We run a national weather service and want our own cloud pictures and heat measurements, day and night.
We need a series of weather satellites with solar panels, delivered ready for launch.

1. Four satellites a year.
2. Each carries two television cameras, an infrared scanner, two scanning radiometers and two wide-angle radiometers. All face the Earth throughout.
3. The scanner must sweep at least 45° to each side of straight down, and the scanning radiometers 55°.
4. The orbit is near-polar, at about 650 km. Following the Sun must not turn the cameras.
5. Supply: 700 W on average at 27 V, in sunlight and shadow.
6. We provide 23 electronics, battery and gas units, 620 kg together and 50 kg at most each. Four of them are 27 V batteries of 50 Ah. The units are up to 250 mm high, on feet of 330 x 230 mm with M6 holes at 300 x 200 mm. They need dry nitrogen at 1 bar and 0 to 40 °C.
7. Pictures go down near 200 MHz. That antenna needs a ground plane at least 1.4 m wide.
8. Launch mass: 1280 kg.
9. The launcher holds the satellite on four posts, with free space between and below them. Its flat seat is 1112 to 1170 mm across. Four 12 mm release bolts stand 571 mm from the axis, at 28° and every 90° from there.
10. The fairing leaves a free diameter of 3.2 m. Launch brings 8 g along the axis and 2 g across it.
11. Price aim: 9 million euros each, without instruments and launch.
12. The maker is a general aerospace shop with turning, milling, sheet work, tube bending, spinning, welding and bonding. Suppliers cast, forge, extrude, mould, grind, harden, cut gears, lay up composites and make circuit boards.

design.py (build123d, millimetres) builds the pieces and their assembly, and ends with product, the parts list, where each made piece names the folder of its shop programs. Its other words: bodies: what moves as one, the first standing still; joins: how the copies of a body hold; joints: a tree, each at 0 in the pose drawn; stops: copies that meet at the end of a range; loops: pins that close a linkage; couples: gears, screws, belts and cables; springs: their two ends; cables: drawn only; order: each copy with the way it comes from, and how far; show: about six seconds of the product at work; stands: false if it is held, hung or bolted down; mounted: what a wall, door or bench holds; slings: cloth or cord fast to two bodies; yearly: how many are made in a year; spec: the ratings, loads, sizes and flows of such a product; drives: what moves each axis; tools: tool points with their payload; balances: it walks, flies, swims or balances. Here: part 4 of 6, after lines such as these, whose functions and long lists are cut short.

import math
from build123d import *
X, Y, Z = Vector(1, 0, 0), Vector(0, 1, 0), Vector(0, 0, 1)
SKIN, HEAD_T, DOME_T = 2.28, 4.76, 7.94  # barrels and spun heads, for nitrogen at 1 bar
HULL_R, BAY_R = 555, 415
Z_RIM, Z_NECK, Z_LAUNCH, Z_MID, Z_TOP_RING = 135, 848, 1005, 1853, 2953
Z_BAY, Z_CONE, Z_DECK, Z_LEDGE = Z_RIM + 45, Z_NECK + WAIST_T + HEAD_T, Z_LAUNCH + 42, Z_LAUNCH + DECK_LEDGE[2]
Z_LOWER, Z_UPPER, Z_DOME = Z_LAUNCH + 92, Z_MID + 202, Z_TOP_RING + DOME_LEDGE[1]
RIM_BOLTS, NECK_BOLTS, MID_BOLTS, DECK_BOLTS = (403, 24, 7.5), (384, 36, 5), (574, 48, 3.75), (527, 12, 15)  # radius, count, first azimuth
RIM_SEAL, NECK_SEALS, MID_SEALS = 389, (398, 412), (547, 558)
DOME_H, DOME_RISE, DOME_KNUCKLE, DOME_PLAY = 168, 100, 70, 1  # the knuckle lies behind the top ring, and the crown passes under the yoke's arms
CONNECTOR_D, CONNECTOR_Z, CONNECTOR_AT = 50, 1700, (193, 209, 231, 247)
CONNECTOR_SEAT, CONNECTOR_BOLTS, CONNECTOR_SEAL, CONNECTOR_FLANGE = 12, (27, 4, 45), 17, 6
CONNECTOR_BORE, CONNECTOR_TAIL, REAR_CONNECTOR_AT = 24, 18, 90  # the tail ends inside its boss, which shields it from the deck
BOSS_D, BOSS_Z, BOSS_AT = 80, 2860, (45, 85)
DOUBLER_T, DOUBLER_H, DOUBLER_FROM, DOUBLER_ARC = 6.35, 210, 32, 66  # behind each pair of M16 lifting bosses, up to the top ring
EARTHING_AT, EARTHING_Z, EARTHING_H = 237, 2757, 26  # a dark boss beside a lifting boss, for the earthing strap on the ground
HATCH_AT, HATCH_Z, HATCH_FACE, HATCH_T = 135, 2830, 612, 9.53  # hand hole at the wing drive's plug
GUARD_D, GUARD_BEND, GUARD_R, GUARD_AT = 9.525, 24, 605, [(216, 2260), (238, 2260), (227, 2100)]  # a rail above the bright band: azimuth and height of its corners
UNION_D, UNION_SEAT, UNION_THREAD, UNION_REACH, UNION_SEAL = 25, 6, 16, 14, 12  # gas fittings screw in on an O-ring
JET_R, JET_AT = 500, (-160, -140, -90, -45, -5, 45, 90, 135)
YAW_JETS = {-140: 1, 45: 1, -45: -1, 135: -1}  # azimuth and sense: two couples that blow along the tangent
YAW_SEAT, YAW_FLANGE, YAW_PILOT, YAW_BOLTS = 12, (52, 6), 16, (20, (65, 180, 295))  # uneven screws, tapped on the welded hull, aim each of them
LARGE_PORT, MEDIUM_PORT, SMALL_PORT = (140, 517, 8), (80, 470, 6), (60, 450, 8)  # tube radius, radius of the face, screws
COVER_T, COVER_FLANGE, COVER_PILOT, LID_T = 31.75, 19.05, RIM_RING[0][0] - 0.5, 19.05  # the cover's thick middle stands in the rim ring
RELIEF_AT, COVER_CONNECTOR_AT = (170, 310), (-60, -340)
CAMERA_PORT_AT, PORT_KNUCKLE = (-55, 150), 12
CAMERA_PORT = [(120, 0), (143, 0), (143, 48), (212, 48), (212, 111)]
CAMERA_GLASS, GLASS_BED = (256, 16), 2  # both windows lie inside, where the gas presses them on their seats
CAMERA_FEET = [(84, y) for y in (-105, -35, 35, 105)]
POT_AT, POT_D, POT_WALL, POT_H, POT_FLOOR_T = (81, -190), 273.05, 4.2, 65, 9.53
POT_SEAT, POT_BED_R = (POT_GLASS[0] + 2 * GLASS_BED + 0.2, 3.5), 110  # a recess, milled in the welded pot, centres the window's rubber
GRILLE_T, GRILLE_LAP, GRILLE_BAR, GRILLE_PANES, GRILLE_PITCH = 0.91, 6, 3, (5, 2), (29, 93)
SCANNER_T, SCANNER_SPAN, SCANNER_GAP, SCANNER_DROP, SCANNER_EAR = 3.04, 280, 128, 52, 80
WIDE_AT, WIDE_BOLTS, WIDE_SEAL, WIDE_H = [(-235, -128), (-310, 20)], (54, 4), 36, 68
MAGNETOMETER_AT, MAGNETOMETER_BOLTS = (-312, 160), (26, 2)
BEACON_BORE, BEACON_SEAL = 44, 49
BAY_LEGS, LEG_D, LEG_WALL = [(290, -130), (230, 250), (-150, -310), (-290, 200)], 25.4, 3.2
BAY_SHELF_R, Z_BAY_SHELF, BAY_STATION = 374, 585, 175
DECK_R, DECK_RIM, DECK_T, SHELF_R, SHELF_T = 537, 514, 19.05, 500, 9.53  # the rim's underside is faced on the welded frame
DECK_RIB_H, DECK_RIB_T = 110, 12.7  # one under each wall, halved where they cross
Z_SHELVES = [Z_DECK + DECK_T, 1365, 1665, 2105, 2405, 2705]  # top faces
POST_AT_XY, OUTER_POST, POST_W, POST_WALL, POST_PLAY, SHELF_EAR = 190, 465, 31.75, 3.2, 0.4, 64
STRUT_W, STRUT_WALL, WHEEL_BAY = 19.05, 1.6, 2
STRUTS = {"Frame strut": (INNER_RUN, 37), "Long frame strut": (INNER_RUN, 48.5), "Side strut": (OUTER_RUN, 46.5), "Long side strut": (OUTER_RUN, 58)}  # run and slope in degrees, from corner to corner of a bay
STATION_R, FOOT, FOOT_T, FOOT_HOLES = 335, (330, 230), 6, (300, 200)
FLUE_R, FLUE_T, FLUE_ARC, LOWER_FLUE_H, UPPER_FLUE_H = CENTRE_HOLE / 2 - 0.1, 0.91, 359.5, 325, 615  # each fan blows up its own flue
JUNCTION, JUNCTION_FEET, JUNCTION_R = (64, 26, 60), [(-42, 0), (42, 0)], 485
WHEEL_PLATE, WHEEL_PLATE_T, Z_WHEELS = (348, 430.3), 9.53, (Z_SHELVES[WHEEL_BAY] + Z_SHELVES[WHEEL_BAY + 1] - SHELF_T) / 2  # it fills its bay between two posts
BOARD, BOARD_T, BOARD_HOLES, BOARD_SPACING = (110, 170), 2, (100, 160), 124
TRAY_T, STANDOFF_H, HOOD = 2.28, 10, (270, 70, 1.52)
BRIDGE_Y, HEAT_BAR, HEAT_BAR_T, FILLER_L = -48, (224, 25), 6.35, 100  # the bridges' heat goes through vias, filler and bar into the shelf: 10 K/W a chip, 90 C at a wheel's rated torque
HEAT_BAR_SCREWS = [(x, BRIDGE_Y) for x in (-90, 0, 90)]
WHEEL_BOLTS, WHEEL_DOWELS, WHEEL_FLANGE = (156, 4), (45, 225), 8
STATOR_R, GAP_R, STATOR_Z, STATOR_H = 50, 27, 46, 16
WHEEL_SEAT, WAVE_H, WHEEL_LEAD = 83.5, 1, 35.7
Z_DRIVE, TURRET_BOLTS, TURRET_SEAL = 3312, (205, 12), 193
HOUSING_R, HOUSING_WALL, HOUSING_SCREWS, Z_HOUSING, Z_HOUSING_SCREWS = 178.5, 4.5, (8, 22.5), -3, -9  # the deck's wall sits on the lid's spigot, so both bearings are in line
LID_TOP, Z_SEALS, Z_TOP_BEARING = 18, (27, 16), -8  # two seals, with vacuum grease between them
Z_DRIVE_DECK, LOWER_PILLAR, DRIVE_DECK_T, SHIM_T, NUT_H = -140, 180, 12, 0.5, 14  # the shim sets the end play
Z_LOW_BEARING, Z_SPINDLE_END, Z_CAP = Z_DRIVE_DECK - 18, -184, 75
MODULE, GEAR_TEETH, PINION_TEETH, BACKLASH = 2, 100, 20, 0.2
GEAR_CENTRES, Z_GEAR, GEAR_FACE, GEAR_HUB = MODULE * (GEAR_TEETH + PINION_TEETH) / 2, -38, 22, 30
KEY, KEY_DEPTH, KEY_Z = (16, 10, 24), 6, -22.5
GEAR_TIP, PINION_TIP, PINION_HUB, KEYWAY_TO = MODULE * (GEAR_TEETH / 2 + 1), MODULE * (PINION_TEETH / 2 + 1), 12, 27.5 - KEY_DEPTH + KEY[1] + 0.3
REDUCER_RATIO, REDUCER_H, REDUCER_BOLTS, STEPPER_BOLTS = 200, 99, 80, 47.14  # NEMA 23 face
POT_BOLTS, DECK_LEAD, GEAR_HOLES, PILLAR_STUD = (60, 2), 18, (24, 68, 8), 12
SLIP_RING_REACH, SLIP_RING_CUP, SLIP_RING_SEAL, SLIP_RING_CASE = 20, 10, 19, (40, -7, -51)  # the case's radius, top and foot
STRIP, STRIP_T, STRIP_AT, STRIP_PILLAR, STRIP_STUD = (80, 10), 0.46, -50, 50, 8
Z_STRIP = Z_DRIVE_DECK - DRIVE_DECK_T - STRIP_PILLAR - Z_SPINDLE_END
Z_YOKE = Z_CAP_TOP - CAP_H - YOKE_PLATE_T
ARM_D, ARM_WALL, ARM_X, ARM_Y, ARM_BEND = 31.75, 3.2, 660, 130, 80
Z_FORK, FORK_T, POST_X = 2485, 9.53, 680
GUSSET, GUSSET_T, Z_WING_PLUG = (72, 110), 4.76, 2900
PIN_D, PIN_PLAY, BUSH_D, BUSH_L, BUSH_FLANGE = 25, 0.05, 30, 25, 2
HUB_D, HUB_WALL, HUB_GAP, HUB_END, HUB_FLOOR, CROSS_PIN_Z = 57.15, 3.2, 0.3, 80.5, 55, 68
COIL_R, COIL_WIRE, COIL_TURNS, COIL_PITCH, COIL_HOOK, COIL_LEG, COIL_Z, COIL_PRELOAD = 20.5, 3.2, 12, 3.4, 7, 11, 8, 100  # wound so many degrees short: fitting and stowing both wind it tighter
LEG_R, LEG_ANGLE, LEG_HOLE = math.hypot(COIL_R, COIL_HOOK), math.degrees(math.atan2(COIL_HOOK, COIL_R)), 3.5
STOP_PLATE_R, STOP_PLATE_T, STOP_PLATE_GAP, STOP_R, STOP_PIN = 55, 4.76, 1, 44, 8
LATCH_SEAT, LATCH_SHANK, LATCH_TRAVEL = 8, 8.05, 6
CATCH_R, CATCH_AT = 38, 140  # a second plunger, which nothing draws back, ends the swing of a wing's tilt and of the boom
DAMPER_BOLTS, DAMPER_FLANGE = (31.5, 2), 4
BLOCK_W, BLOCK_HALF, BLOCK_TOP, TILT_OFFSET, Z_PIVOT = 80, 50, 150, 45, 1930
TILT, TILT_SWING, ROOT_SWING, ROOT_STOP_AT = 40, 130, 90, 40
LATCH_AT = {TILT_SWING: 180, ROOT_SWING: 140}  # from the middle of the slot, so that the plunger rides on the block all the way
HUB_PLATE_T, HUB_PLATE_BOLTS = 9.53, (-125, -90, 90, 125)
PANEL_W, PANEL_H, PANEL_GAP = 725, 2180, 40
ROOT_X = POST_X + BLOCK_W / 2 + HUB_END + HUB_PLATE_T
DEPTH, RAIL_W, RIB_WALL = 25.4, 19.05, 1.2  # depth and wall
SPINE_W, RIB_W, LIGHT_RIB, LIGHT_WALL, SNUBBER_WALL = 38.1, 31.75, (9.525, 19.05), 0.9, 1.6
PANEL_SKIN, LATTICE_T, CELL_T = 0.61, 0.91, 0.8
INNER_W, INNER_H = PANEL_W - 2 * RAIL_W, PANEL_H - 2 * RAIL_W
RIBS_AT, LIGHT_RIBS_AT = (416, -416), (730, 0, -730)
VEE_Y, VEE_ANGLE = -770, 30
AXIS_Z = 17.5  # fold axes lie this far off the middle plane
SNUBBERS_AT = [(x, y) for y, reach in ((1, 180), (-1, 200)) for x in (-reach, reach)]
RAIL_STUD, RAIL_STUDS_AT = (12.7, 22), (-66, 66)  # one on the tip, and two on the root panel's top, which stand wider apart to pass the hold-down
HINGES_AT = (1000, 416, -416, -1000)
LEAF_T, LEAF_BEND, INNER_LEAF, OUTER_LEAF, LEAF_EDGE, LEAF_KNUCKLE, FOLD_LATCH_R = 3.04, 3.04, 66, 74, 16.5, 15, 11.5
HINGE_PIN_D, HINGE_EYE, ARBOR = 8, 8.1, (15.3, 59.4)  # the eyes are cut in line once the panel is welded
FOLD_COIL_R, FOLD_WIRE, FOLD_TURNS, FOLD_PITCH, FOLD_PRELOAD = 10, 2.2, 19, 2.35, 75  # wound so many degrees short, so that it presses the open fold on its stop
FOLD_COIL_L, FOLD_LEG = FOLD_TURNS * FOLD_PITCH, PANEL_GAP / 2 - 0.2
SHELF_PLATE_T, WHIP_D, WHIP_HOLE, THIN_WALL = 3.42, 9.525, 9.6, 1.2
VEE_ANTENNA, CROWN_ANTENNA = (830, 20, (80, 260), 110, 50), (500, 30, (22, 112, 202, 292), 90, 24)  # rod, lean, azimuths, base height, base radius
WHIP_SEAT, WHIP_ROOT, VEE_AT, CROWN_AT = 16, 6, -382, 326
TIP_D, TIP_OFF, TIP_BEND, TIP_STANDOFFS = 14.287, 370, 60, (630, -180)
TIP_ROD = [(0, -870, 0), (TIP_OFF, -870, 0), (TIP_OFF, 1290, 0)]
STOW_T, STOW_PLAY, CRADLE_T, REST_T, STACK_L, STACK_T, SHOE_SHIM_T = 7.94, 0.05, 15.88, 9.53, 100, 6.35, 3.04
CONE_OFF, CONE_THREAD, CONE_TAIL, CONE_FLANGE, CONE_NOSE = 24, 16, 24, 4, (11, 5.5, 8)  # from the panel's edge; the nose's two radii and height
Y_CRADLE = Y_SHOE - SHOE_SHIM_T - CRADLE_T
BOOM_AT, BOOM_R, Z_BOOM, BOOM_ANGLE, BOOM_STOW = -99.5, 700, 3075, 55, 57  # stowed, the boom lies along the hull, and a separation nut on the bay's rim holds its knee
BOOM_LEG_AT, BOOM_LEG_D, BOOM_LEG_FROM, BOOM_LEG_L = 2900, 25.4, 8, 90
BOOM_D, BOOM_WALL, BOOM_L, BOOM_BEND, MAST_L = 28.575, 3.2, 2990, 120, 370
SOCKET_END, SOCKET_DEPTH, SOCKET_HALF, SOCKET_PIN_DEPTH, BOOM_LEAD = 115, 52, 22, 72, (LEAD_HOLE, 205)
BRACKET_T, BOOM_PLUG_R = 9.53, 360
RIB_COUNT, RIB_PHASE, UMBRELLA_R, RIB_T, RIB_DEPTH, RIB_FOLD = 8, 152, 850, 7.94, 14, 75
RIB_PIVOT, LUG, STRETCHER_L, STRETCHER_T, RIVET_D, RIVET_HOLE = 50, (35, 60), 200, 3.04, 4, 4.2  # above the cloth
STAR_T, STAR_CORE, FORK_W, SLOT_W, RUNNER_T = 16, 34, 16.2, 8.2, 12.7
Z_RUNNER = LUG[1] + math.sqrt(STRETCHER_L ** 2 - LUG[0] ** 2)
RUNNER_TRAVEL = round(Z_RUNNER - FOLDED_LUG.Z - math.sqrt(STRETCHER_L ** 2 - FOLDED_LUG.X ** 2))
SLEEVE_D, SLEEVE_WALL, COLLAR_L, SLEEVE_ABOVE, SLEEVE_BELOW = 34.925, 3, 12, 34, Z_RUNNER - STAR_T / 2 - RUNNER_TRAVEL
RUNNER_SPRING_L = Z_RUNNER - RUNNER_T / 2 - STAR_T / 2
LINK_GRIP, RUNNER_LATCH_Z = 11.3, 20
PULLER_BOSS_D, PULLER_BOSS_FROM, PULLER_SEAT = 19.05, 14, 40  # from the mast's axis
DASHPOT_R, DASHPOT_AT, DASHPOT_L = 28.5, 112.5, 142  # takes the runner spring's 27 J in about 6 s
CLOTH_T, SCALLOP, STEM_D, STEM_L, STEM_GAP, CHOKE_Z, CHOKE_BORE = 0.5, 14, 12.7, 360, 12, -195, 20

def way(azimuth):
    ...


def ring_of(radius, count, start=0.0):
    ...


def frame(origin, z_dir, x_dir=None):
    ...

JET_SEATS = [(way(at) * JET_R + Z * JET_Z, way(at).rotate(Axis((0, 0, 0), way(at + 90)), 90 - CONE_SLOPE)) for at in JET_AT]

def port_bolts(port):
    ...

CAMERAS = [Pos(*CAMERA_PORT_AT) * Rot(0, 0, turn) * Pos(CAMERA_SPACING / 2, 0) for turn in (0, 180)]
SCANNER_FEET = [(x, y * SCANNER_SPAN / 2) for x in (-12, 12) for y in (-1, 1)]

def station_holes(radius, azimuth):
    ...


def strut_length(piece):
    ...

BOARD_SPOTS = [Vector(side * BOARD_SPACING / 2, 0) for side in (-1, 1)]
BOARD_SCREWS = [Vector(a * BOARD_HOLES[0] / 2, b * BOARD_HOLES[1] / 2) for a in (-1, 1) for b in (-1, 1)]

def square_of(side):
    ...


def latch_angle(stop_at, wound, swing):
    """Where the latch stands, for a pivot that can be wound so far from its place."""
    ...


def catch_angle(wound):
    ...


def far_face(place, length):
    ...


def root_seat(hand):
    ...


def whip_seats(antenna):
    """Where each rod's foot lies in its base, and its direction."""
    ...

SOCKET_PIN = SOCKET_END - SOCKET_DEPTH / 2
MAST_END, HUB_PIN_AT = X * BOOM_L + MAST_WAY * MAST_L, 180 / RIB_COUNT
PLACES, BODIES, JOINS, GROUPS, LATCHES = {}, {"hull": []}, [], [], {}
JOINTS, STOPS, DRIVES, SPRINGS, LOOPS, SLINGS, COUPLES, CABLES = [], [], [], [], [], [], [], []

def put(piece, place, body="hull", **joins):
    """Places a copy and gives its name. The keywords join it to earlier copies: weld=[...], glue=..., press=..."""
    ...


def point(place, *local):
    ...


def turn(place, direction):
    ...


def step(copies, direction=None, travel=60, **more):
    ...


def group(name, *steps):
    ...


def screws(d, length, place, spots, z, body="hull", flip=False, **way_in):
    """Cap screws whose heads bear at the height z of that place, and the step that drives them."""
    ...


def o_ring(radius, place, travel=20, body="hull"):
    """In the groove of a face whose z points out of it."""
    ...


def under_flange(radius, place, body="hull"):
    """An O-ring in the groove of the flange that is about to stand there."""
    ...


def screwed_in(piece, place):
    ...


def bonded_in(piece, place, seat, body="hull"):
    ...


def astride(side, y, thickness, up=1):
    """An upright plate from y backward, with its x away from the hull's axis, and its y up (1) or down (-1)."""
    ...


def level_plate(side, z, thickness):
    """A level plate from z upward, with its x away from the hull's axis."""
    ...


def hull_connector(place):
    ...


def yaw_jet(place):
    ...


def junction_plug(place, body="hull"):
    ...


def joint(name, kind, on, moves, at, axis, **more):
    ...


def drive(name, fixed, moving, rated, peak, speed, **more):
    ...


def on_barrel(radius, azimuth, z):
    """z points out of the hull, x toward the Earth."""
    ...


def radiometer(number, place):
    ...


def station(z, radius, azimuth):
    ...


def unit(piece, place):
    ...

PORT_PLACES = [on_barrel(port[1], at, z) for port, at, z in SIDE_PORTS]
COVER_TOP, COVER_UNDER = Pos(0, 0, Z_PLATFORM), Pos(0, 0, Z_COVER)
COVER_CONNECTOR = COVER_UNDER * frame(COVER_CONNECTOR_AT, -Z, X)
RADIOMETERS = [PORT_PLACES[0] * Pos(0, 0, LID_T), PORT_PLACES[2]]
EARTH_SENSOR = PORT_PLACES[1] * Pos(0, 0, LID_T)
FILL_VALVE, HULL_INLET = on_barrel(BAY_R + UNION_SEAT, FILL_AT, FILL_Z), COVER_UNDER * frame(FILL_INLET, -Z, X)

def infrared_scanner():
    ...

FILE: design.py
def instruments():
    """They go in last: until then the open floor and ports give way to the pipes and plugs under the deck.
    Cameras and sensors are shimmed true on a collimator"""
    cover = put("Bottom cover", COVER_UNDER)
    legs = [put("Bay leg", COVER_TOP * Pos(*at), weld=cover) for at in BAY_LEGS]
    pot, under_pot = put("Scanner pot", COVER_UNDER * Pos(*POT_AT, -POT_H), weld=cover), COVER_UNDER * Pos(*POT_AT, -POT_H - POT_FLOOR_T)
    floor = put("Scanner floor", under_pot, weld=pot)
    mouth = COVER_UNDER * Pos(*CAMERA_PORT_AT, -CAMERA_PORT[-1][1])
    port = put("Camera port", mouth, weld=cover)
    rubber, from_inside = put("Window rubber", mouth, glue=port), [[0, 0, 150], [0, 450, 0]]
    seat, down_the_pot = under_pot * Pos(0, 0, POT_FLOOR_T - POT_SEAT[1]), [[0, 0, 110], [300, -300, 0]]
    bed = put("Scanner rubber", seat, glue=floor)
    steps = [step(cover), step(port, -Z), step(group("scanner pot", step(pot), step(floor, -Z)), -Z), step(legs, Z), step(put("Bay shelf", Pos(0, 0, Z_BAY_SHELF - SHELF_T), weld=legs), Z),
             step(rubber, path=from_inside), step(put("Camera window", mouth * Pos(0, 0, GLASS_BED), glue=rubber), path=from_inside), *screwed_in("Pipe union", HULL_INLET),
             *screwed_in("Relief valve", COVER_UNDER * frame(RELIEF_AT, -Z, X)), *hull_connector(COVER_CONNECTOR),
             step(bed, path=down_the_pot), step(put("Scanner window", seat * Pos(0, 0, GLASS_BED), glue=bed), path=down_the_pot),
             step(put("Scanner grille", under_pot * Pos(0, 0, -GRILLE_T), glue=floor), -Z),
             step(infrared_scanner(), path=[[0, 0, 95], [150, -400, 0]]), screws(6, 10, COVER_TOP * Pos(*POT_AT), SCANNER_FEET, SCANNER_T)]
    for camera in CAMERAS:
        steps += [step(put("Camera", COVER_TOP * camera), path=[[0, 0, 120], [0, 450, 0]]), screws(6, 14, COVER_TOP * camera, CAMERA_FEET, FOOT_T)]
    for at in WIDE_AT:
        place = COVER_UNDER * frame(at, -Z, X)
        body = put("Wide radiometer", place)
        steps += [under_flange(WIDE_SEAL, place), step([body, put("Radiometer dome", place * Pos(0, 0, WIDE_H))], -Z), screws(6, 16, place, ring_of(*WIDE_BOLTS, 45), 8)]
    place = COVER_UNDER * frame(MAGNETOMETER_AT, -Z, X)
    steps += [under_flange(UNION_SEAL, place), step(put("Magnetometer", place), -Z), screws(6, 16, place, ring_of(*MAGNETOMETER_BOLTS, 90), 8),
              *unit("Camera electronics", station(Z_BAY_SHELF, BAY_STATION, 90)), *unit("Radiometer electronics", station(Z_BAY_SHELF, BAY_STATION, 270))]
    platform = group("instrument platform", *steps)

    steps = [o_ring(RIM_SEAL, frame(Z * Z_RIM, -Z)), step(platform, -Z, 700), screws(6, 30, COVER_UNDER, ring_of(*RIM_BOLTS), 0, flip=True)]
    for place in PORT_PLACES[:2]:
        steps += [o_ring(LARGE_PORT[0] + 1, place), step(put("Port lid", place), turn(place, Z)), screws(6, 30, place, port_bolts(LARGE_PORT), LID_T)]
    for number, place in enumerate(RADIOMETERS, 1):
        steps += radiometer(number, place)
    place = EARTH_SENSOR
    steps += [o_ring(MEDIUM_PORT[0] + 1, place), step([put("Earth sensor", place), put("Sight tube", place * Pos(-62, 0, 110))], turn(place, Z)), screws(6, 16, place, port_bolts(MEDIUM_PORT), 9)]
    place = PORT_PLACES[3]
    antenna, out = put("Beacon antenna", place), turn(place, Z)
    beacon = group("beacon", step(antenna), o_ring(BEACON_SEAL, place, 80), step(put("Beacon housing", place, glue=antenna), out, 80))
    return steps + [o_ring(SMALL_PORT[0] + 1, place), step(beacon, out), screws(6, 16, place, port_bolts(SMALL_PORT), 8)]


def flywheel(name, place):
    """A wheel on its mount, which lies toward -z. The lower shell holds the resolver and the fixed bearing,
    the upper one the motor and the bearing that slides on its wave spring."""
    up, flipped = turn(place, Z), place * frame((0, 0, 0), -Z, Y)
    shaft = put("Wheel shaft", place, name)
    steps, shells, stators = [step(shaft), step(put("Flywheel" if name in WHEELS else "Drive flywheel", place, name, press=shaft), up, 100)], [], []
    rotors, grommets = [], []
    for kind, side, seat in (("Resolver", flipped, WHEEL_SEAT), ("Wheel motor", place, WHEEL_SEAT - WAVE_H)):
        shells.append(put("Wheel shell", side))
        stators.append(put(f"{kind} stator", side * Pos(0, 0, STATOR_Z), glue=shells[-1]))
        rotors.append(put(f"{kind} rotor", side * Pos(0, 0, STATOR_Z), name, glue=shaft))
        rings = [put("Wheel bearing inner", side * Pos(0, 0, seat - 14), name, press=shaft), put("Wheel bearing outer", side * Pos(0, 0, seat - 14), glue=shells[-1])]
        steps += [step(rotors[-1], turn(side, Z)), step(rings, turn(side, Z))]
        grommets.append(bonded_in("Grommet", side * Pos(0, WHEEL_LEAD, 74), shells[-1]))
    rotor = group(f"{name} rotor", *steps)
    top = group(f"{name} top", step(shells[1]), grommets[1], step(put("Wave spring", place * Pos(0, 0, WHEEL_SEAT - WAVE_H)), -up, 100), step(stators[1], -up, 100))
    dowels = [put("Dowel 6x14", place * Pos(way(at) * WHEEL_BOLTS[0] - Z * 7), press=shells) for at in WHEEL_DOWELS]
    joint(name, "hinge", "hull", name, place.position, up)
    drive(name, stators[1], rotors[1], 0.2, 0.23, 18000)  # 0.07 N m an ampere, by sine currents of 2.9 A, and of 3.3 A at the bridges' limit
    return group(name, step(shells[0]), grommets[0], step(stators[0], up, 100), step(rotor, up, 120), step(dowels, up, 20), step(top, up, 120))


def wheel_screws(place, **way_in):
    return screws(8, 25, place, ring_of(*WHEEL_BOLTS), WHEEL_FLANGE, **way_in)


WHEEL_FACE = POST_AT_XY + POST_W / 2
WHEELS = {"roll wheel": on_barrel(WHEEL_FACE + WHEEL_FLANGE, 0, Z_WHEELS) * Rot(0, 0, 45),
          "pitch wheel": on_barrel(WHEEL_FACE + WHEEL_FLANGE, 90, Z_WHEELS) * Rot(0, 0, 45),
          "yaw wheel": Pos(0, 0, Z_SHELVES[WHEEL_BAY] + WHEEL_FLANGE)}
UNITS = [["Battery"] * 4,  # one row a shelf, at azimuths 0, 90, 180 and 270
         ["Gas bottle", "Gyro unit", "Gas bottle", "Valve unit"],
         ["Magnetic torquer", "Magnetic torquer", "Rate sensor", "Charge regulator"],
         ["Tape recorder", "Television commutator", "Tape recorder", "Picture transmitter"],
         ["Rotary converter", "Command radio", "Telemetry radio", "Orbit radio"],
         ["Programme timer", "Attitude computer", "Relay unit", "Driver box"]]
DRIVER_BOX, DRIVE_PLUG = station(Z_SHELVES[5], STATION_R, 270), station(Z_SHELVES[5], JUNCTION_R, HATCH_AT)
FANS = {"lower fan": frame(Z * Z_DECK, -Z, X), "upper fan": frame(Z * (Z_SHELVES[3] - SHELF_T), -Z, X)}  # below and above the wheels


def driver_box():
    place = DRIVER_BOX
    tray, sink = put("Driver tray", place), put("Heat bar", place * Pos(0, BRIDGE_Y, TRAY_T))
    steps = [step(tray), step([put("Standoff", place * Pos(a + b), press=tray) for a in BOARD_SPOTS for b in BOARD_SCREWS], -Z, 15), step(sink, Z), screws(4, 8, place, HEAT_BAR_SCREWS, 0, flip=True)]
    for spot in BOARD_SPOTS:
        steps += [step(put("Gap filler", place * Pos(spot.X, BRIDGE_Y, TRAY_T + HEAT_BAR_T), glue=sink), Z),
                  step(put("Driver board", place * Pos(spot + Z * STANDOFF_H)), Z), screws(3, 8, place * Pos(spot), BOARD_SCREWS, STANDOFF_H + BOARD_T)]
    return [step(group("driver tray", *steps), Z), step(put("Driver hood", place * Pos(0, 0, TRAY_T)), Z), screws(6, 12, place, station_holes(0, 90), TRAY_T + HOOD[2])]


def strut(piece, middle, across, posts):
    """It rises along across, about the middle of its bay."""
    rise = math.radians(STRUTS[piece][1])
    along = across * math.cos(rise) + Z * math.sin(rise)
    return put(piece, frame(middle - along * strut_length(piece) / 2, along, across.cross(along).cross(along)), weld=posts)


def inner_frame():
    """The wheel bay is open toward -y, where the yaw wheel and a fan go in; the side struts of that wall take its shear."""
    deck = put("Deck", Pos(0, 0, Z_DECK))
    post = lambda spot: put("Frame post", Pos(spot + Z * Z_SHELVES[0]), weld=deck)
    posts = [post(spot) for spot in square_of(2 * POST_AT_XY)]
    outer = {(side, k): post(way(90 * side) * OUTER_POST + way(90 * side + 90) * k * POST_AT_XY) for side in range(4) for k in (-1, 1)}
    ribs = [put("Deck rib", frame((side * POST_AT_XY - DECK_RIB_T / 2, 0, Z_DECK), X, Y), weld=deck) for side in (-1, 1)]
    cross = [put("Cross rib", frame((0, side * POST_AT_XY + DECK_RIB_T / 2, Z_DECK), -Y, X), weld=[deck, *ribs]) for side in (-1, 1)]
    shelves = [put("Shelf", Pos(0, 0, z - SHELF_T), weld=[*posts, *outer.values()]) for z in Z_SHELVES[1:]]
    steps = [step(deck), step(ribs, -Z), step(cross, -Z, 120), step([*posts, *outer.values()], Z), *(step(plate, Z, Z_SHELVES[-1] - z + 40) for plate, z in zip(shelves, Z_SHELVES[1:]))]
    for bay, (low, high) in enumerate(zip(Z_SHELVES, Z_SHELVES[1:])):
        middle, tall = Z * (low + high - SHELF_T) / 2, bay == WHEEL_BAY
        for side in range(4):
            out, across, pair = way(90 * side), way(90 * side + 90), {-1: posts[side - 1], 1: posts[side]}
            if tall and side < 2:
                wall = put("Wheel plate", frame(out * (WHEEL_FACE - WHEEL_PLATE_T) + middle, out, across), weld=[*pair.values(), *shelves[bay - 1:bay + 1]])
                steps.append(step(wall, out, 340))
            elif not tall or side == 2:
                steps.append(step(strut("Long frame strut" if tall else "Frame strut", out * POST_AT_XY + middle, across * (-1) ** (bay + side), pair.values()), out, 340))
            for k in (-1, 1):
                spot = out * (POST_AT_XY + OUTER_POST) / 2 + across * k * POST_AT_XY + middle
                steps.append(step(strut("Long side strut" if tall else "Side strut", spot, out, [pair[k], outer[side, k]]), path=[list(across * -k * 60), list(out * 340)]))
    steps += [step(put("Lower flue", Pos(FANS["lower fan"].position), glue=[deck, shelves[0]]), -Z, LOWER_FLUE_H + 120),
              step(put("Upper flue", Pos(FANS["upper fan"].position), glue=shelves[2:]), Z, UPPER_FLUE_H + 20)]
    for (name, place), way_in in zip(FANS.items(), (-Z, -Y)):
        fan = [put("Fan housing", place), put("Fan impeller", place, name)]
        joint(name, "hinge", "hull", name, place.position, Z)
        drive(name, *fan, 0.08, 0.16, 14400)
        steps += [step(fan, way_in, 700), screws(8, 16, place, ring_of(*WHEEL_BOLTS), 8, path=[[0, 0, -150], [0, -700, 0]])]
    for name, place in reversed(WHEELS.items()):
        wheel = flywheel(name, place)
        sideways = {"path": [[0, 0, 130], [0, -700, 0]]}
        steps += [step(wheel, **sideways), wheel_screws(place, **sideways)] if name == "yaw wheel" else [step(wheel, turn(place, Z), 400), wheel_screws(place)]
    steps += junction_plug(DRIVE_PLUG)
    for z, row in zip(Z_SHELVES, UNITS):
        for side, piece in enumerate(row):
            if piece == "Magnetic torquer":
                place = station(z, STATION_R + FOOT_HOLES[1] / 2, 90 * side)
                steps += [step(put(piece, place), turn(place, X), 700), screws(6, 14, place, ring_of(FOOT_HOLES[0] / 2, 2), FOOT_T)]
            else:
                steps += driver_box() if piece == "Driver box" else unit(piece, station(z, STATION_R, 90 * side))
    return group("inner frame", *steps)


JET_PLACES = [frame(spot + Z * Z_CONE + outward * (HEAD_T + UNION_SEAT), outward, way(at + 90) * YAW_JETS.get(at, 1)) for at, (spot, outward) in zip(JET_AT, JET_SEATS)]
CONNECTORS = [on_barrel(HULL_R + CONNECTOR_SEAT, at, CONNECTOR_Z) for at in (*CONNECTOR_AT, REAR_CONNECTOR_AT)]
HATCH = on_barrel(HATCH_FACE, HATCH_AT, HATCH_Z)


def lower_hull():
    waist = put("Waist ring", Pos(0, 0, Z_NECK))
    cone = put("Transition cone", Pos(0, 0, Z_CONE), weld=waist)
    ring = put("Launcher ring", Pos(0, 0, Z_LAUNCH), weld=cone)
    front = put("Lower front barrel", Pos(0, 0, Z_LOWER) * Rot(0, 0, 180), weld=ring)
    rear = put("Lower rear barrel", Pos(0, 0, Z_LOWER), weld=[ring, front])
    flange = put("Lower mid ring", Pos(0, 0, Z_MID), weld=[front, rear])
    steps = [step(waist), step(cone, Z), step(ring, Z), step(front, Z), step(rear, Z), step(flange, Z),
             *(step(put("Connector boss", place * Pos(0, 0, -CONNECTOR_SEAT), weld=rear if place.position.Y > 0 else front), turn(place, Z)) for place in CONNECTORS),
             *(step(put("Jet boss" if at in YAW_JETS else "Union boss", place * Pos(0, 0, -UNION_SEAT), weld=cone), turn(place, Z)) for at, place in zip(JET_AT, JET_PLACES))]
    for side in SIDES.values():
        cradle = put("Wing cradle", astride(side, Y_CRADLE, CRADLE_T), weld=[ring, flange])
        steps += [step(cradle, X * side, 120), step(put("Cradle stay", level_plate(side, Z_DECK, REST_T), weld=[ring, cradle]), X * side, 120)]
    for place in CONNECTORS:
        steps += hull_connector(place)
    for at, place in zip(JET_AT, JET_PLACES):
        steps += yaw_jet(place * Pos(0, 0, YAW_SEAT - UNION_SEAT)) if at in YAW_JETS else screwed_in("Gas jet", place)
    return group("lower hull", *steps)


def upper_hull():
    flange = put("Upper mid ring", Pos(0, 0, Z_MID))
    rear = put("Upper rear barrel", Pos(0, 0, Z_UPPER), weld=flange)
    front = put("Upper barrel", Pos(0, 0, Z_UPPER) * Rot(0, 0, 180), weld=[flange, rear])
    ring = put("Top ring", Pos(0, 0, Z_TOP_RING), weld=[rear, front])
    steps = [step(flange), step(rear, Z), step(front, Z), step(ring, Z)]
    for half, start in ((rear, 0), (front, 180)):
        doubler = put("Lifting doubler", Pos(0, 0, Z_TOP_RING - DOUBLER_H) * Rot(0, 0, start + DOUBLER_FROM), weld=[half, ring])
        steps += [step(doubler, path=[list(way(start + DOUBLER_FROM + DOUBLER_ARC / 2) * -60), [0, 0, 320]]),
                  *(step(put("Lifting boss", on_barrel(HULL_R, at + start, BOSS_Z), weld=[half, doubler]), way(at + start)) for at in BOSS_AT)]
    dome = put("Top dome", frame(Z * (Z_DOME + DOME_H), -Z, X), weld=ring)  # TIG from inside, through the whole bevelled rim; the ring backs the root
    rail = put("Guard rail", Location())
    pads = [step(put("Rail pad", on_barrel(HULL_R, at, z), weld=[rail, front]), -way(at), 10) for at, z in (GUARD_AT[0], GUARD_AT[-1])]
    return group("upper hull", *steps, step(put("Medium port", HATCH, weld=rear), way(HATCH_AT), 100), step(group("guard rail", step(rail), *pads), way(GUARD_AT[-1][0])),
                 step(put("Earthing boss", on_barrel(HULL_R, EARTHING_AT, EARTHING_Z), weld=front), way(EARTHING_AT)), step(dome, Z), step(put("Drive turret", Pos(0, 0, Z_DRIVE), weld=dome), Z))


def hull_joint(z, ring, upper, seals, dowels, bolts, flange, aside=0):
    """The seals, a dowel and a diamond pin on the lower flange, then the upper section and its bolts, which come from aside if they lie outside."""
    place, feet = Pos(0, 0, z), [way(at) * bolts[0] - Z * 14 for at in dowels]
    pins = [put(piece, place * frame(foot, Z, feet[1] - feet[0]), press=ring) for piece, foot in zip(("Dowel 10x24", "Diamond pin"), feet)]
    halves = [screws(8, 35, place, [spot for spot in ring_of(*bolts) if spot.Y * k > 0], flange, path=[[0, 0, 40], [0, k * aside, 0]]) for k in (1, -1) if aside]
    return [*(o_ring(radius, place) for radius in seals), step(pins, Z, 30), step(upper, Z, 1200), *(halves or [screws(8, 35, place, ring_of(*bolts), flange)])]


DRIVE = Pos(0, 0, Z_DRIVE)
DRIVE_FLOOR = DRIVE * Pos(0, 0, Z_DRIVE_DECK)
REDUCER = DRIVE_FLOOR * Pos(GEAR_CENTRES, 0)
SLIP_RING = DRIVE * Pos(0, 0, Z_SPINDLE_END)
COMPENSATOR = DRIVE_FLOOR * frame(Z * -(DRIVE_DECK_T + LOWER_PILLAR + WHEEL_FLANGE), -Z, way(45))


def slip_ring():
    strip = SLIP_RING * Pos(0, STRIP_AT, Z_STRIP - STRIP_T)
    return [under_flange(SLIP_RING_SEAL, SLIP_RING * frame((0, 0, 0), -Z), "yoke"), step([put("Slip ring case", SLIP_RING), put("Slip ring rotor", SLIP_RING, "yoke")], -Z),
            step(put("Strip pillar", DRIVE_FLOOR * Pos(-STRIP[0], STRIP_AT, -DRIVE_DECK_T)), -Z, 30), step(put("Torque strip", strip), -Z), screws(4, 8, strip, [(0, 0), (-STRIP[0], 0)], 0, flip=True)]


def wing_drive():
    lid, spindle = put("Drive lid", DRIVE), put("Drive spindle", DRIVE, "yoke")
    deck, meshed = put("Drive deck", DRIVE_FLOOR), Rot(0, 0, 180 / PINION_TEETH)
    top = [put("Upper bearing outer", DRIVE * Pos(0, 0, Z_TOP_BEARING), press=lid), put("Upper bearing inner", DRIVE * Pos(0, 0, Z_TOP_BEARING), "yoke", press=spindle)]
    low = [put("Lower bearing outer", DRIVE * Pos(0, 0, Z_LOW_BEARING), press=deck), put("Lower bearing inner", DRIVE * Pos(0, 0, Z_LOW_BEARING), "yoke", press=spindle)]
    gear = put("Drive gear", DRIVE * Pos(0, 0, Z_GEAR) * Rot(0, 0, 90), "yoke")
    sleeve = put("Spindle sleeve", DRIVE * Pos(0, 0, Z_LOW_BEARING + 16), "yoke")
    stepper = [put("Stepper stator", REDUCER), put("Stepper rotor", REDUCER, "stepper")]
    reducer = [put("Reducer case", REDUCER), put("Reducer input", REDUCER, "stepper", clamp=stepper[1]), put("Reducer output", REDUCER * meshed, "pinion")]
    hub = REDUCER * meshed * Pos(0, 0, Z_GEAR - PINION_HUB - Z_DRIVE_DECK)
    pinion = put("Drive pinion", hub, "pinion")
    pin = put("Dowel 5x28", hub * frame((-14, 0, PINION_HUB / 2), X), "pinion", press=[pinion, reducer[2]])
    motor = group("gear motor", step(reducer), step(stepper, -Z), screws(5, 12, REDUCER, square_of(STEPPER_BOLTS), -5, flip=True), step(pinion, Z), step(pin, turn(hub, X), 32))
    potentiometer = [put("Potentiometer case", DRIVE_FLOOR), put("Potentiometer rotor", DRIVE_FLOOR * Pos(0, 0, 3), "yoke", glue=sleeve)]
    floor = group("drive deck", step(deck), step(put("Bearing shim", DRIVE * Pos(0, 0, Z_LOW_BEARING - SHIM_T)), Z), step(low, Z), step(potentiometer, Z), screws(5, 12, DRIVE_FLOOR, ring_of(*POT_BOLTS, 90), 5), step(motor, Z, 80), screws(5, 20, REDUCER, square_of(REDUCER_BOLTS), 12))
    pillars, housing = ring_of(*WHEEL_BOLTS, 45), [DRIVE * frame(out * HOUSING_R + Z * Z_HOUSING_SCREWS, out) for out in ring_of(1, *HOUSING_SCREWS)]
    joint("wing drive", "hinge", "hull", "yoke", DRIVE.position, Z)
    joint("pinion", "hinge", "hull", "pinion", REDUCER.position, Z)
    joint("stepper", "hinge", "hull", "stepper", REDUCER.position, Z)
    COUPLES.extend([{"follows": "pinion", "drive": "wing drive", "ratio": -GEAR_TEETH / PINION_TEETH, "between": [pinion, gear]},
                    {"follows": "stepper", "drive": "pinion", "ratio": REDUCER_RATIO, "between": reducer[1:], "unit": True}])
    drive("wing drive", *stepper, 30, 60, 0.5)  # 0.1 N m through 1000 : 1 at 65 %; the stepper slips before the gears are overloaded
    return group("wing drive", step(lid), *(step(put("Spindle seal", DRIVE * Pos(0, 0, z), press=lid), -Z) for z in Z_SEALS), step(spindle, Z, 260), step(top, -Z, 200),
                 step(put("Key", DRIVE * frame((0, 27.5 - KEY_DEPTH, KEY_Z), Y, Z), "yoke"), path=[[0, 8, 0], [0, 0, -200]]), step(gear, -Z, 200), step(sleeve, -Z, 170),
                 step(floor, -Z, 180), *(screws(5, 12, place, [(0, 0)], 0) for place in housing), step(put("Lock nut", DRIVE * Pos(0, 0, Z_LOW_BEARING - NUT_H), "yoke"), -Z),
                 step([put("Lower pillar", DRIVE_FLOOR * Pos(spot - Z * DRIVE_DECK_T)) for spot in pillars], -Z, 30),
                 *slip_ring(), step(flywheel("compensating wheel", COMPENSATOR), -Z, 120), wheel_screws(COMPENSATOR))


def latch(name, place, body, seat, kind="Latch"):
    """A plunger that its own spring drops into a hole. A release latch is drawn back by its solenoid, a plain one by hand."""
    case, pin = put(f"{kind} body", place, body, press=seat), put(f"{kind} pin", place, name)
    joint(name, "slide", body, name, place.position, turn(place, Z), range=[0, LATCH_TRAVEL], holds_by=[case, pin])
    LATCHES[name] = place
    return pin, step([case, pin], turn(place, Z), 14)


class Pivot:
    """A block that swings on a pin in a hub, opened by a torsion spring against a damper, and latched. A root swings to the end of its slot.
    A level pivot is let go by its release latch and ends at its catch; the rest of its slot serves the fitters, who pull that by hand."""

    def __init__(self, name, place, hand, block, length, block_body, hub_body, stop_at, wound, swing):
        self.name, self.place, self.block, self.out = name, place, block, turn(place, Z)
        clocked, latch_at = place * Rot(0, 0, hand * LEG_ANGLE), latch_angle(stop_at, wound, swing)
        plate_place = place * Rot(0, 0, hand * (latch_at - LATCH_AT[swing])) * frame(Z * (STOP_PLATE_GAP + STOP_PLATE_T / 2), Z * hand, X) * Pos(0, 0, -STOP_PLATE_T / 2)
        self.hub = put("Pivot hub", clocked, hub_body)
        self.plate = put("Root stop plate" if swing == ROOT_SWING else "Tilt stop plate", plate_place, hub_body, weld=self.hub)
        seats = {f"{name} latch": ("Latch" if swing == ROOT_SWING else "Release latch", STOP_R, latch_at)}
        if swing == TILT_SWING:
            seats[f"{name} catch"] = ("Latch", CATCH_R, catch_angle(wound))
        plungers, fit_latches = zip(*(latch(each, place * Rot(0, 0, hand * at) * Pos(radius, 0, STOP_PLATE_GAP + STOP_PLATE_T - LEAF_T), hub_body, self.plate, kind)
                                      for each, (kind, radius, at) in seats.items()))
        self.latch, self.pulled = plungers[-1], dict.fromkeys(seats, LATCH_TRAVEL)
        self.stop = put("Dowel 8x20", place * Pos(way(hand * stop_at) * STOP_R - Z * 14), block_body, press=block)
        self.fit_block = [step(put("Pivot bush", place, block_body, press=block), self.out, 30), step(put("Pivot bush", place * frame(Z * -length, -Z), block_body, press=block), -self.out, 30), step(self.stop, self.out, 20)]
        spring = put("Right hand spring" if hand > 0 else "Left hand spring", place, hub_body)
        pin = put("Trunnion pin" if length == BLOCK_W else "Kingpin", clocked, hub_body)
        cross = put("Dowel 8x55", clocked * frame((0, -27.5, CROSS_PIN_Z), Y), hub_body, press=[self.hub, pin])
        self.fit_spring = step(spring, -self.out, 80)
        behind = far_face(place, length)
        damper = [put("Pivot damper case", behind, block_body), put("Pivot damper rotor", behind * Pos(0, 0, BUSH_FLANGE + 0.2), hub_body, press=pin)]
        self.fit_pin = [step(pin, -self.out, length + 90), step(cross, turn(clocked, Y), 60), *fit_latches,
                        step(damper, -self.out, 14), screws(4, 12, behind, ring_of(*DAMPER_BOLTS), DAMPER_FLANGE, block_body, path=[list(self.out * -30), [0, -700, 0]])]
        reach = COIL_HOOK + COIL_LEG
        SPRINGS.append({"copy": spring, "from": [block_body, list(point(place, COIL_R, -hand * COIL_HOOK, COIL_Z - reach))],
                        "to": [hub_body, list(point(place, COIL_R, hand * COIL_HOOK, COIL_Z + COIL_TURNS * COIL_PITCH + reach))]})

    def hinge(self, on, moves, axis, swing, **after):
        joint(self.name, "hinge", on, moves, self.place.position, axis, range=swing, holds_by=[self.latch, self.block], after={**after, **self.pulled})
        STOPS.extend({"joint": self.name, "at": end, "between": [self.plate, self.stop]} for end in swing)


WING = Pos(0, -TILT_OFFSET, Z_PIVOT) * Rot(90 + TILT, 0, 0)
UP_PANEL, BACK = turn(WING, Y), turn(WING, Z)
SIDES = {"right": 1, "left": -1}


def upright(wing):
    return {f"{wing} tilt latch": LATCH_TRAVEL, f"{wing} tilt catch": LATCH_TRAVEL, f"{wing} tilt": -TILT}


def panel_place(side, number):
    return WING * Pos(side * (ROOT_X + PANEL_W / 2 + (PANEL_W + PANEL_GAP) * (number - 1)), 0)


def hinge_place(side, fold, y):
    """In the middle of the gap: x toward the fold's axis, z toward the wing's tip."""
    return panel_place(side, fold) * frame((side * (PANEL_W + PANEL_GAP) / 2, y), X * side, Z * (1 if fold % 2 else -1))

def panel(wing, side, number):
    """A welded frame between a bonded skin and a bonded lattice. Gives its group, its hinge leaves, its rails and its snubbers."""
    place, body, edge = panel_place(side, number), f"{wing} panel {number}", (PANEL_W - RAIL_W) / 2
    member = lambda piece, start, along, **joins: put(piece, place * frame(start, along, Z.cross(along)), body, **joins)
    rails = [member("Root rail" if number == 1 and k < 0 else "Side rail", (k * side * edge, -PANEL_H / 2), Y) for k in (-1, 1)]
    left_right = dict(zip((-side, side), rails))
    ends = {k: member("End rail", (-INNER_W / 2, k * (PANEL_H - RAIL_W) / 2), X, weld=rails) for k in (-1, 1)}
    spine = member("Spine", (0, -INNER_H / 2), Y, weld=ends.values())
    ribs = [member("Main rib", (k * SPINE_W / 2, y), X * k, weld=[spine, left_right[k]]) for k in (-1, 1) for y in (*RIBS_AT, *[0] * (number == 1 and k != side))]
    light = [member("Light rib", (k * SPINE_W / 2, y, (LIGHT_RIB[1] - DEPTH) / 2), X * k, weld=[spine, left_right[k]]) for k in (-1, 1) for y in LIGHT_RIBS_AT if y or number > 1 or k == side]
    slopes = {k: (-Y).rotate(Axis.Z, k * VEE_ANGLE) for k in (-1, 1)}
    braces = [put("Vee brace", place * frame((k * SPINE_W / 2, VEE_Y), along, Z.cross(along) * k), body, weld=[spine, ends[-1]]) for k, along in slopes.items()]
    snubbers = [put("Snubber", place * Pos(x, k * (PANEL_H + DEPTH) / 2, -AXIS_Z), body, weld=ends[k]) for x, k in SNUBBERS_AT]
    stack = {k: put("Stack plate", place * frame(Y * k * PANEL_H / 2, Y * k, X), body, weld=ends[k]) for k in (-1, 1)}
    steps = [step(rails[0]), step(ends.values(), BACK), step(rails[1], BACK), step(spine, BACK), step(ribs + light, BACK), step(braces, BACK), step([*snubbers, *stack.values()], BACK)]
    leaves, fittings = {}, []
    if number == 1:
        steps.append(step([member("Rail stud", (x, PANEL_H / 2), Y, weld=ends[1]) for x in RAIL_STUDS_AT], UP_PANEL))
    if number > 1:
        leaves["outer"] = [put("Outer leaf", hinge_place(side, number - 1, y) * frame(Z * PANEL_GAP / 2, -Z, X), body, weld=rails[0]) for y in HINGES_AT]
        steps.append(step(leaves["outer"], X * -side))
    if number < 4:
        leaves["inner"] = [put("Inner leaf", hinge_place(side, number, y) * Pos(0, 0, -PANEL_GAP / 2), body, weld=rails[1]) for y in HINGES_AT]
        steps.append(step(leaves["inner"], X * side))
    if number == 4:
        for piece, k in (("Stow lug", 1), ("Stow bracket", -1)):
            lug = place * Rot(0, 0, 90 - 90 * k) * Pos(0, PANEL_H / 2, -STOW_T / 2)
            steps.append(step(put(piece, lug, body, weld=[stack[k], *[ends[k]] * (k < 0)]), UP_PANEL * k))
            fittings += [step(put("Hold-down cone", lug * Pos(0, CONE_OFF, STOW_T), body), BACK, 30), step(put("Nut M16", lug * frame(Y * CONE_OFF, -Z, X), body), -BACK, 30)]
        standoffs = [member("Tip standoff", (side * PANEL_W / 2, y), X * side, weld=rails[1]) for y in TIP_STANDOFFS]
        tip = place * frame(X * side * PANEL_W / 2, Z * side, X * side)
        rod = put("Tip rod", tip, body, weld=[rails[1], *standoffs])
        steps += [step([*standoffs, member("Rail stud", (side * PANEL_W / 2, 0), X * side, weld=rails[1])], X * side), step(rod, X * side)]
        fittings.append(bonded_in("Tip plug", tip * frame(TIP_ROD[-1], Y), rod, body))
    for kind, antenna, at in (("Vee", VEE_ANTENNA, VEE_AT), ("Crown", CROWN_ANTENNA, CROWN_AT)) * (number == 2):
        seat = place * frame((side * at, PANEL_H / 2), Y, X * side * at)
        bracket = put("Antenna shelf", seat, body, weld=ends[1])
        foot = seat * Pos(0, 0, SHELF_PLATE_T)
        base = put(f"{kind} base", foot, body)
        sockets = [foot * frame(spot, along) for spot, along in whip_seats(antenna)]
        rods = [put(f"{kind} rod", socket, body, weld=base) for socket in sockets]
        whips = group(f"{wing} {kind.lower()} antenna", step(base), *(step(rod, turn(socket, Z)) for rod, socket in zip(rods, sockets)),
                      *(bonded_in("Whip plug", socket * Pos(0, 0, antenna[0]), rod, body) for rod, socket in zip(rods, sockets)))
        steps.append(step(bracket, UP_PANEL))
        fittings += [bonded_in("Antenna mount", frame(foot.position, UP_PANEL, BACK), bracket, body), step(whips, UP_PANEL)]
    capped = [*rails, *ends.values(), spine, *ribs, *braces]
    capping = place * Pos(0, 0, (DEPTH + LATTICE_T) / 2) * Rot(0, 90 - 90 * side, 0) * Pos(0, 0, -LATTICE_T / 2)
    skin = put("Panel skin", place * Pos(0, 0, -DEPTH / 2 - PANEL_SKIN), body, glue=capped + light)
    cap = put({1: "Root", 4: "Outer"}.get(number, "Middle") + " lattice", capping, body, glue=capped)
    if number == 2:
        fittings.append(step(put("Edge strap", capping * Pos(-PANEL_W / 2, 0, side * LATTICE_T), body, glue=cap), BACK))
    steps += [step(cap, BACK), step(skin, -BACK), step(put("Cell field", place * frame(Z * -(DEPTH / 2 + PANEL_SKIN), -Z, X), body, glue=skin), -BACK), *fittings]
    return group(body, *steps), leaves, rails, snubbers


def wing_panels(wing, side):
    """Four panels on three sprung and damped folds. The root fold closes last, with the wing upright and swung to the hull."""
    panels = [panel(wing, side, number) for number in (1, 2, 3, 4)]
    steps, after = [step(panels[0][0])], {}
    for fold in (3, 2, 1):
        name, inner, outer = f"{wing} fold {fold}", f"{wing} panel {fold}", f"{wing} panel {fold + 1}"
        axes = [hinge_place(side, fold, y) * frame(X * AXIS_Z, Y, -X) for y in HINGES_AT]
        along, toward = turn(axes[0], Z), turn(axes[0], -X)
        springs = [put("Fold spring", axis * Pos(0, 0, -FOLD_COIL_L / 2), inner) for axis in axes[1:3]]
        for spring, axis in zip(springs, axes[1:3]):
            tips = sorted((point(axis, FOLD_COIL_R, k * FOLD_LEG, k * FOLD_COIL_L / 2) for k in (-1, 1)), key=lambda p: abs(p.X))
            SPRINGS.append({"copy": spring, "from": [inner, list(tips[0])], "to": [outer, list(tips[1])]})
        leaves = panels[fold - 1][1]["inner"], panels[fold][1]["outer"]
        arbors = [put("Spring arbor", axis * Pos(0, 0, -ARBOR[1] / 2), inner) for axis in axes[1:3]]
        halves = sorted((axes[-1] * Rot(flip, 0, 0) for flip in (0, 180)), key=lambda half: abs(point(half, Y * FOLD_LEG).X))
        damper = [put(piece, half, body) for piece, half, body in zip(("Fold damper case", "Fold damper rotor"), halves, (inner, outer))]
        names = [f"{name} latch {n}" for n in range(1, len(axes) + 1)]
        plungers, fit_latches = zip(*(latch(each, axis * Pos(FOLD_LATCH_R, 0, OUTER_LEAF / 2 - LEAF_T), outer, leaf) for each, axis, leaf in zip(names, axes, leaves[1])))
        head_down = Rot(180 * (along.dot(UP_PANEL) > 0), 0, 0)
        pins = [put("Hinge pin", axis * head_down * Pos(0, 0, OUTER_LEAF / 2), outer) for axis in axes]
        clips = [put("E-clip", axis * head_down * Pos(0, 0, -OUTER_LEAF / 2 - 0.95), outer) for axis in axes]
        steps[1:1] = [step(springs + arbors, X * side, 30), step(damper, X * side, 30), step(panels[fold][0], X * side, 80), step(pins, -UP_PANEL, 95), step(clips, toward, 20), *fit_latches]
        if fold == 1:
            after.update({**upright(wing), f"{wing} root latch": LATCH_TRAVEL, f"{wing} root": ROOT_SWING})
        after.update(dict.fromkeys(names, LATCH_TRAVEL))
        joint(name, "hinge", inner, outer, axes[0].position, (X * side).cross(toward), range=[0, 180], holds_by=[plungers[1], leaves[0][1]], after=dict(after))
        after[name] = 180
        STOPS.extend([{"joint": name, "at": 0, "between": [leaves[1][1], panels[fold - 1][2][1]]}, {"joint": name, "at": 180, "between": [panels[fold - 1][3][1], panels[fold][3][0]]}])
    return group(f"{wing} wing", *steps)


def wing_root(wing, side):
    """The block between the post and the wing, with its upright and its level pivot. Gives the upright one, and the steps that hang block and wing."""
    hand, body, first = -side, f"{wing} root", f"{wing} panel 1"
    level = frame((side * (POST_X + BLOCK_W / 2), -TILT_OFFSET, Z_PIVOT), X * side, Z)
    block = put(f"{wing.capitalize()} root block", level, body)
    root = Pivot(body, level * root_seat(hand), hand, block, BLOCK_TOP + STOP_PLATE_R, body, "yoke", ROOT_STOP_AT, ROOT_SWING, ROOT_SWING)
    tilt = Pivot(f"{wing} tilt", level, hand, block, BLOCK_W, body, first, 0, TILT, TILT_SWING)
    root.hinge("yoke", body, Z * side, [0, ROOT_SWING], **upright(wing))
    tilt.hinge(body, first, X, [-TILT, TILT_SWING - TILT])
    face = frame(point(level, 0, 0, HUB_END), X * side, UP_PANEL)
    hub = group(f"{wing} hub", step(tilt.hub), step(tilt.plate, -tilt.out), step(put("Hub plate", face, first, weld=tilt.hub), tilt.out), tilt.fit_spring)
    knuckle = group(f"{wing} block", step(block), *root.fit_block, *tilt.fit_block, step(hub, tilt.out), *tilt.fit_pin)
    return root, [root.fit_spring, step(knuckle, -Z, 40), *root.fit_pin, step(wing_panels(wing, side), X * side), screws(8, 25, face, [X * at for at in HUB_PLATE_BOLTS], 0, first, flip=True)]


BOOM_AXIS = way(BOOM_AT - 90)
BOOM_PLACE = frame(way(BOOM_AT) * BOOM_R + Z * Z_BOOM, BOOM_AXIS, (-Z).rotate(Axis((0, 0, 0), BOOM_AXIS), BOOM_ANGLE))
BOOM_LEG = frame(X * BOOM_LEG_AT, -Y, X)
BOOM_NUT = BOOM_PLACE * Rot(0, 0, -BOOM_STOW) * BOOM_LEG * frame(Z * (BOOM_LEG_L + CONE_FLANGE + STOW_PLAY), -Z, Y)
BOOM_BRACKET = frame(BOOM_AXIS * (BLOCK_W / 2 + HUB_END) + Z * Z_BOOM, BOOM_AXIS, way(BOOM_AT))
BOOM_PLUG = BOOM_BRACKET * frame((BOOM_PLUG_R, Z_YOKE - Z_BOOM - 16), -Z, X)
UMBRELLA = Pos(point(BOOM_PLACE, MAST_END)) * Rot(0, 0, RIB_PHASE)
PULLER = UMBRELLA * Rot(0, 0, HUB_PIN_AT) * frame((PULLER_SEAT, 0, Z_RUNNER + RUNNER_LATCH_Z), X, Z)


def umbrella():
    """Gives the boom's pivot and the steps that hang it."""
    face = BOOM_PLACE * Pos(0, 0, BLOCK_W / 2)
    knuckle = put("Boom knuckle", face, "boom")
    pivot = Pivot("boom", face, 1, knuckle, BLOCK_W, "boom", "yoke", 0, BOOM_STOW, TILT_SWING)
    boom, hub = put("Boom", BOOM_PLACE, "boom"), put("Umbrella hub", UMBRELLA, "boom")
    collar = put("Mast collar", UMBRELLA * Pos(0, 0, Z_RUNNER + SLEEVE_ABOVE), "boom", weld=boom)
    leg = put("Boom leg", BOOM_PLACE * BOOM_LEG, "boom", weld=boom)
    clocked, dashpot = UMBRELLA * Rot(0, 0, HUB_PIN_AT), UMBRELLA * Pos(way(DASHPOT_AT) * DASHPOT_R + Z * STAR_T / 2)
    sleeve = put("Runner sleeve", clocked * Pos(0, 0, Z_RUNNER - SLEEVE_BELOW), "runner")
    star = put("Runner star", UMBRELLA * Pos(0, 0, Z_RUNNER - RUNNER_T / 2), "runner", weld=sleeve)
    spring = put("Runner spring", UMBRELLA * Pos(0, 0, STAR_T / 2), "runner")
    stem = put("Stem", UMBRELLA * Pos(0, 0, -STEM_L), "boom")
    plug = put("Stem plug", clocked, "boom", glue=stem)
    feed = group("stem", step(stem), step(put("Stem choke", UMBRELLA * Pos(0, 0, CHOKE_Z), "boom", weld=stem), -Z, 270), step(plug, Z))
    boss, outward = put("Puller boss", PULLER * Pos(0, 0, -PULLER_SEAT), "runner", weld=sleeve), turn(PULLER, Z)
    puller = [put("Pin puller body", PULLER, "runner"), put("Pin puller pin", PULLER, "runner latch")]
    joint("runner", "slide", "boom", "runner", UMBRELLA.position, Z, range=[-RUNNER_TRAVEL, 0])
    joint("runner latch", "slide", "runner", "runner latch", PULLER.position, outward, range=[-LATCH_TRAVEL, 0], holds_by=puller, after={"runner": -RUNNER_TRAVEL})
    runner = group("runner", step(sleeve), step(star, Z), step(boss, outward), step(puller, outward, 30))
    inward = turn(BOOM_PLACE * BOOM_LEG, Z)
    steps = [step(boom), step(leg, inward), step(collar, -Z, 320), step(runner, -Z, 310), step(spring, -Z, 260),
             step([put("Dashpot case", dashpot, "boom"), put("Dashpot rod", dashpot, "runner")], -Z, 30), step(hub, -Z), step(put("Nut M5", dashpot * frame(Z * -STAR_T, -Z), "boom"), -Z, 20), step(feed, -Z),
             step(put("Dowel 6x60", clocked * frame(X * -30, X), "boom", press=[hub, boom, plug]), turn(clocked, X), 70),
             step(put("Hold-down cone", BOOM_PLACE * BOOM_LEG * Pos(0, 0, BOOM_LEG_L), "boom"), inward, 30),
             bonded_in("Grommet", BOOM_PLACE * Pos(BOOM_LEAD[1], 0, BOOM_D / 2), boom, "boom")]
    STOPS.extend([{"joint": "runner", "at": 0, "between": [sleeve, collar]}, {"joint": "runner", "at": -RUNNER_TRAVEL, "between": [sleeve, hub]}])
    SPRINGS.append({"copy": spring, "from": ["boom", list(point(UMBRELLA, 0, 0, STAR_T / 2))], "to": ["runner", list(point(UMBRELLA, 0, 0, STAR_T / 2 + RUNNER_SPRING_L))]})
    spars, beside = [], RIB_T / 2 + 0.15
    for k in range(RIB_COUNT):
        rib, stretcher = f"rib {k + 1}", f"stretcher {k + 1}"
        spoke = UMBRELLA * Rot(0, 0, 360 * k / RIB_COUNT) * frame(X * RIB_PIVOT, -Y, X)
        across, lug, top = turn(spoke, Z), Vector(LUG), Y * Z_RUNNER
        spar = put("Umbrella rib", spoke * Pos(0, 0, -RIB_T / 2), rib)
        steps += [step(spar, turn(spoke, X), 30), step(put("Hub rivet", spoke * Pos(0, 0, FORK_W / 2), "boom", stake=hub), across, 20),
                  step(put("Stretcher", spoke * frame(lug + Z * beside, Z, top - lug), stretcher), across, 8),
                  step([put("Link rivet", spoke * Pos(spot + Z * (beside + STRETCHER_T + 0.15)), body, stake=seat) for spot, body, seat in ((lug, rib, spar), (top, "runner", star))], across, 14)]
        joint(rib, "hinge", "boom", rib, spoke.position, across)
        joint(stretcher, "hinge", rib, stretcher, point(spoke, lug), across)
        LOOPS.append({"between": [stretcher, "runner"], "at": list(point(spoke, top)), "axis": list(across)})
        spars.append(spar)
    for k in range(RIB_COUNT):
        place, after = UMBRELLA * Rot(0, 0, 360 * (k + 0.5) / RIB_COUNT) * Pos(0, 0, RIB_DEPTH / 2), (k + 1) % RIB_COUNT
        gore = put("Gore", place, f"rib {k + 1}", glue=[spars[k], spars[after]])
        SLINGS.append([gore, f"rib {k + 1}", f"rib {after + 1}"])
        steps.append(step(gore, path=[[0, 0, 1], list(turn(place, X) * 5 + Z * 40)]))
    socket = group("boom knuckle", step(knuckle), *pivot.fit_block)
    steps += [step(socket, turn(BOOM_PLACE, -X)), step(put("Dowel 8x55", BOOM_PLACE * Pos(SOCKET_PIN, 0, -27.5), "boom", press=[knuckle, boom]), BOOM_AXIS, 70)]
    pivot.hinge("yoke", "boom", BOOM_AXIS, [-BOOM_STOW, TILT_SWING - BOOM_STOW], runner=-RUNNER_TRAVEL)
    return pivot, [pivot.fit_spring, step(group("umbrella", *steps), -BOOM_AXIS, 20), *pivot.fit_pin]


def wing_plug(side):
    return Pos(side * ARM_X, -ARM_Y, Z_WING_PLUG) * Rot(0, 0, 90 - 90 * side)
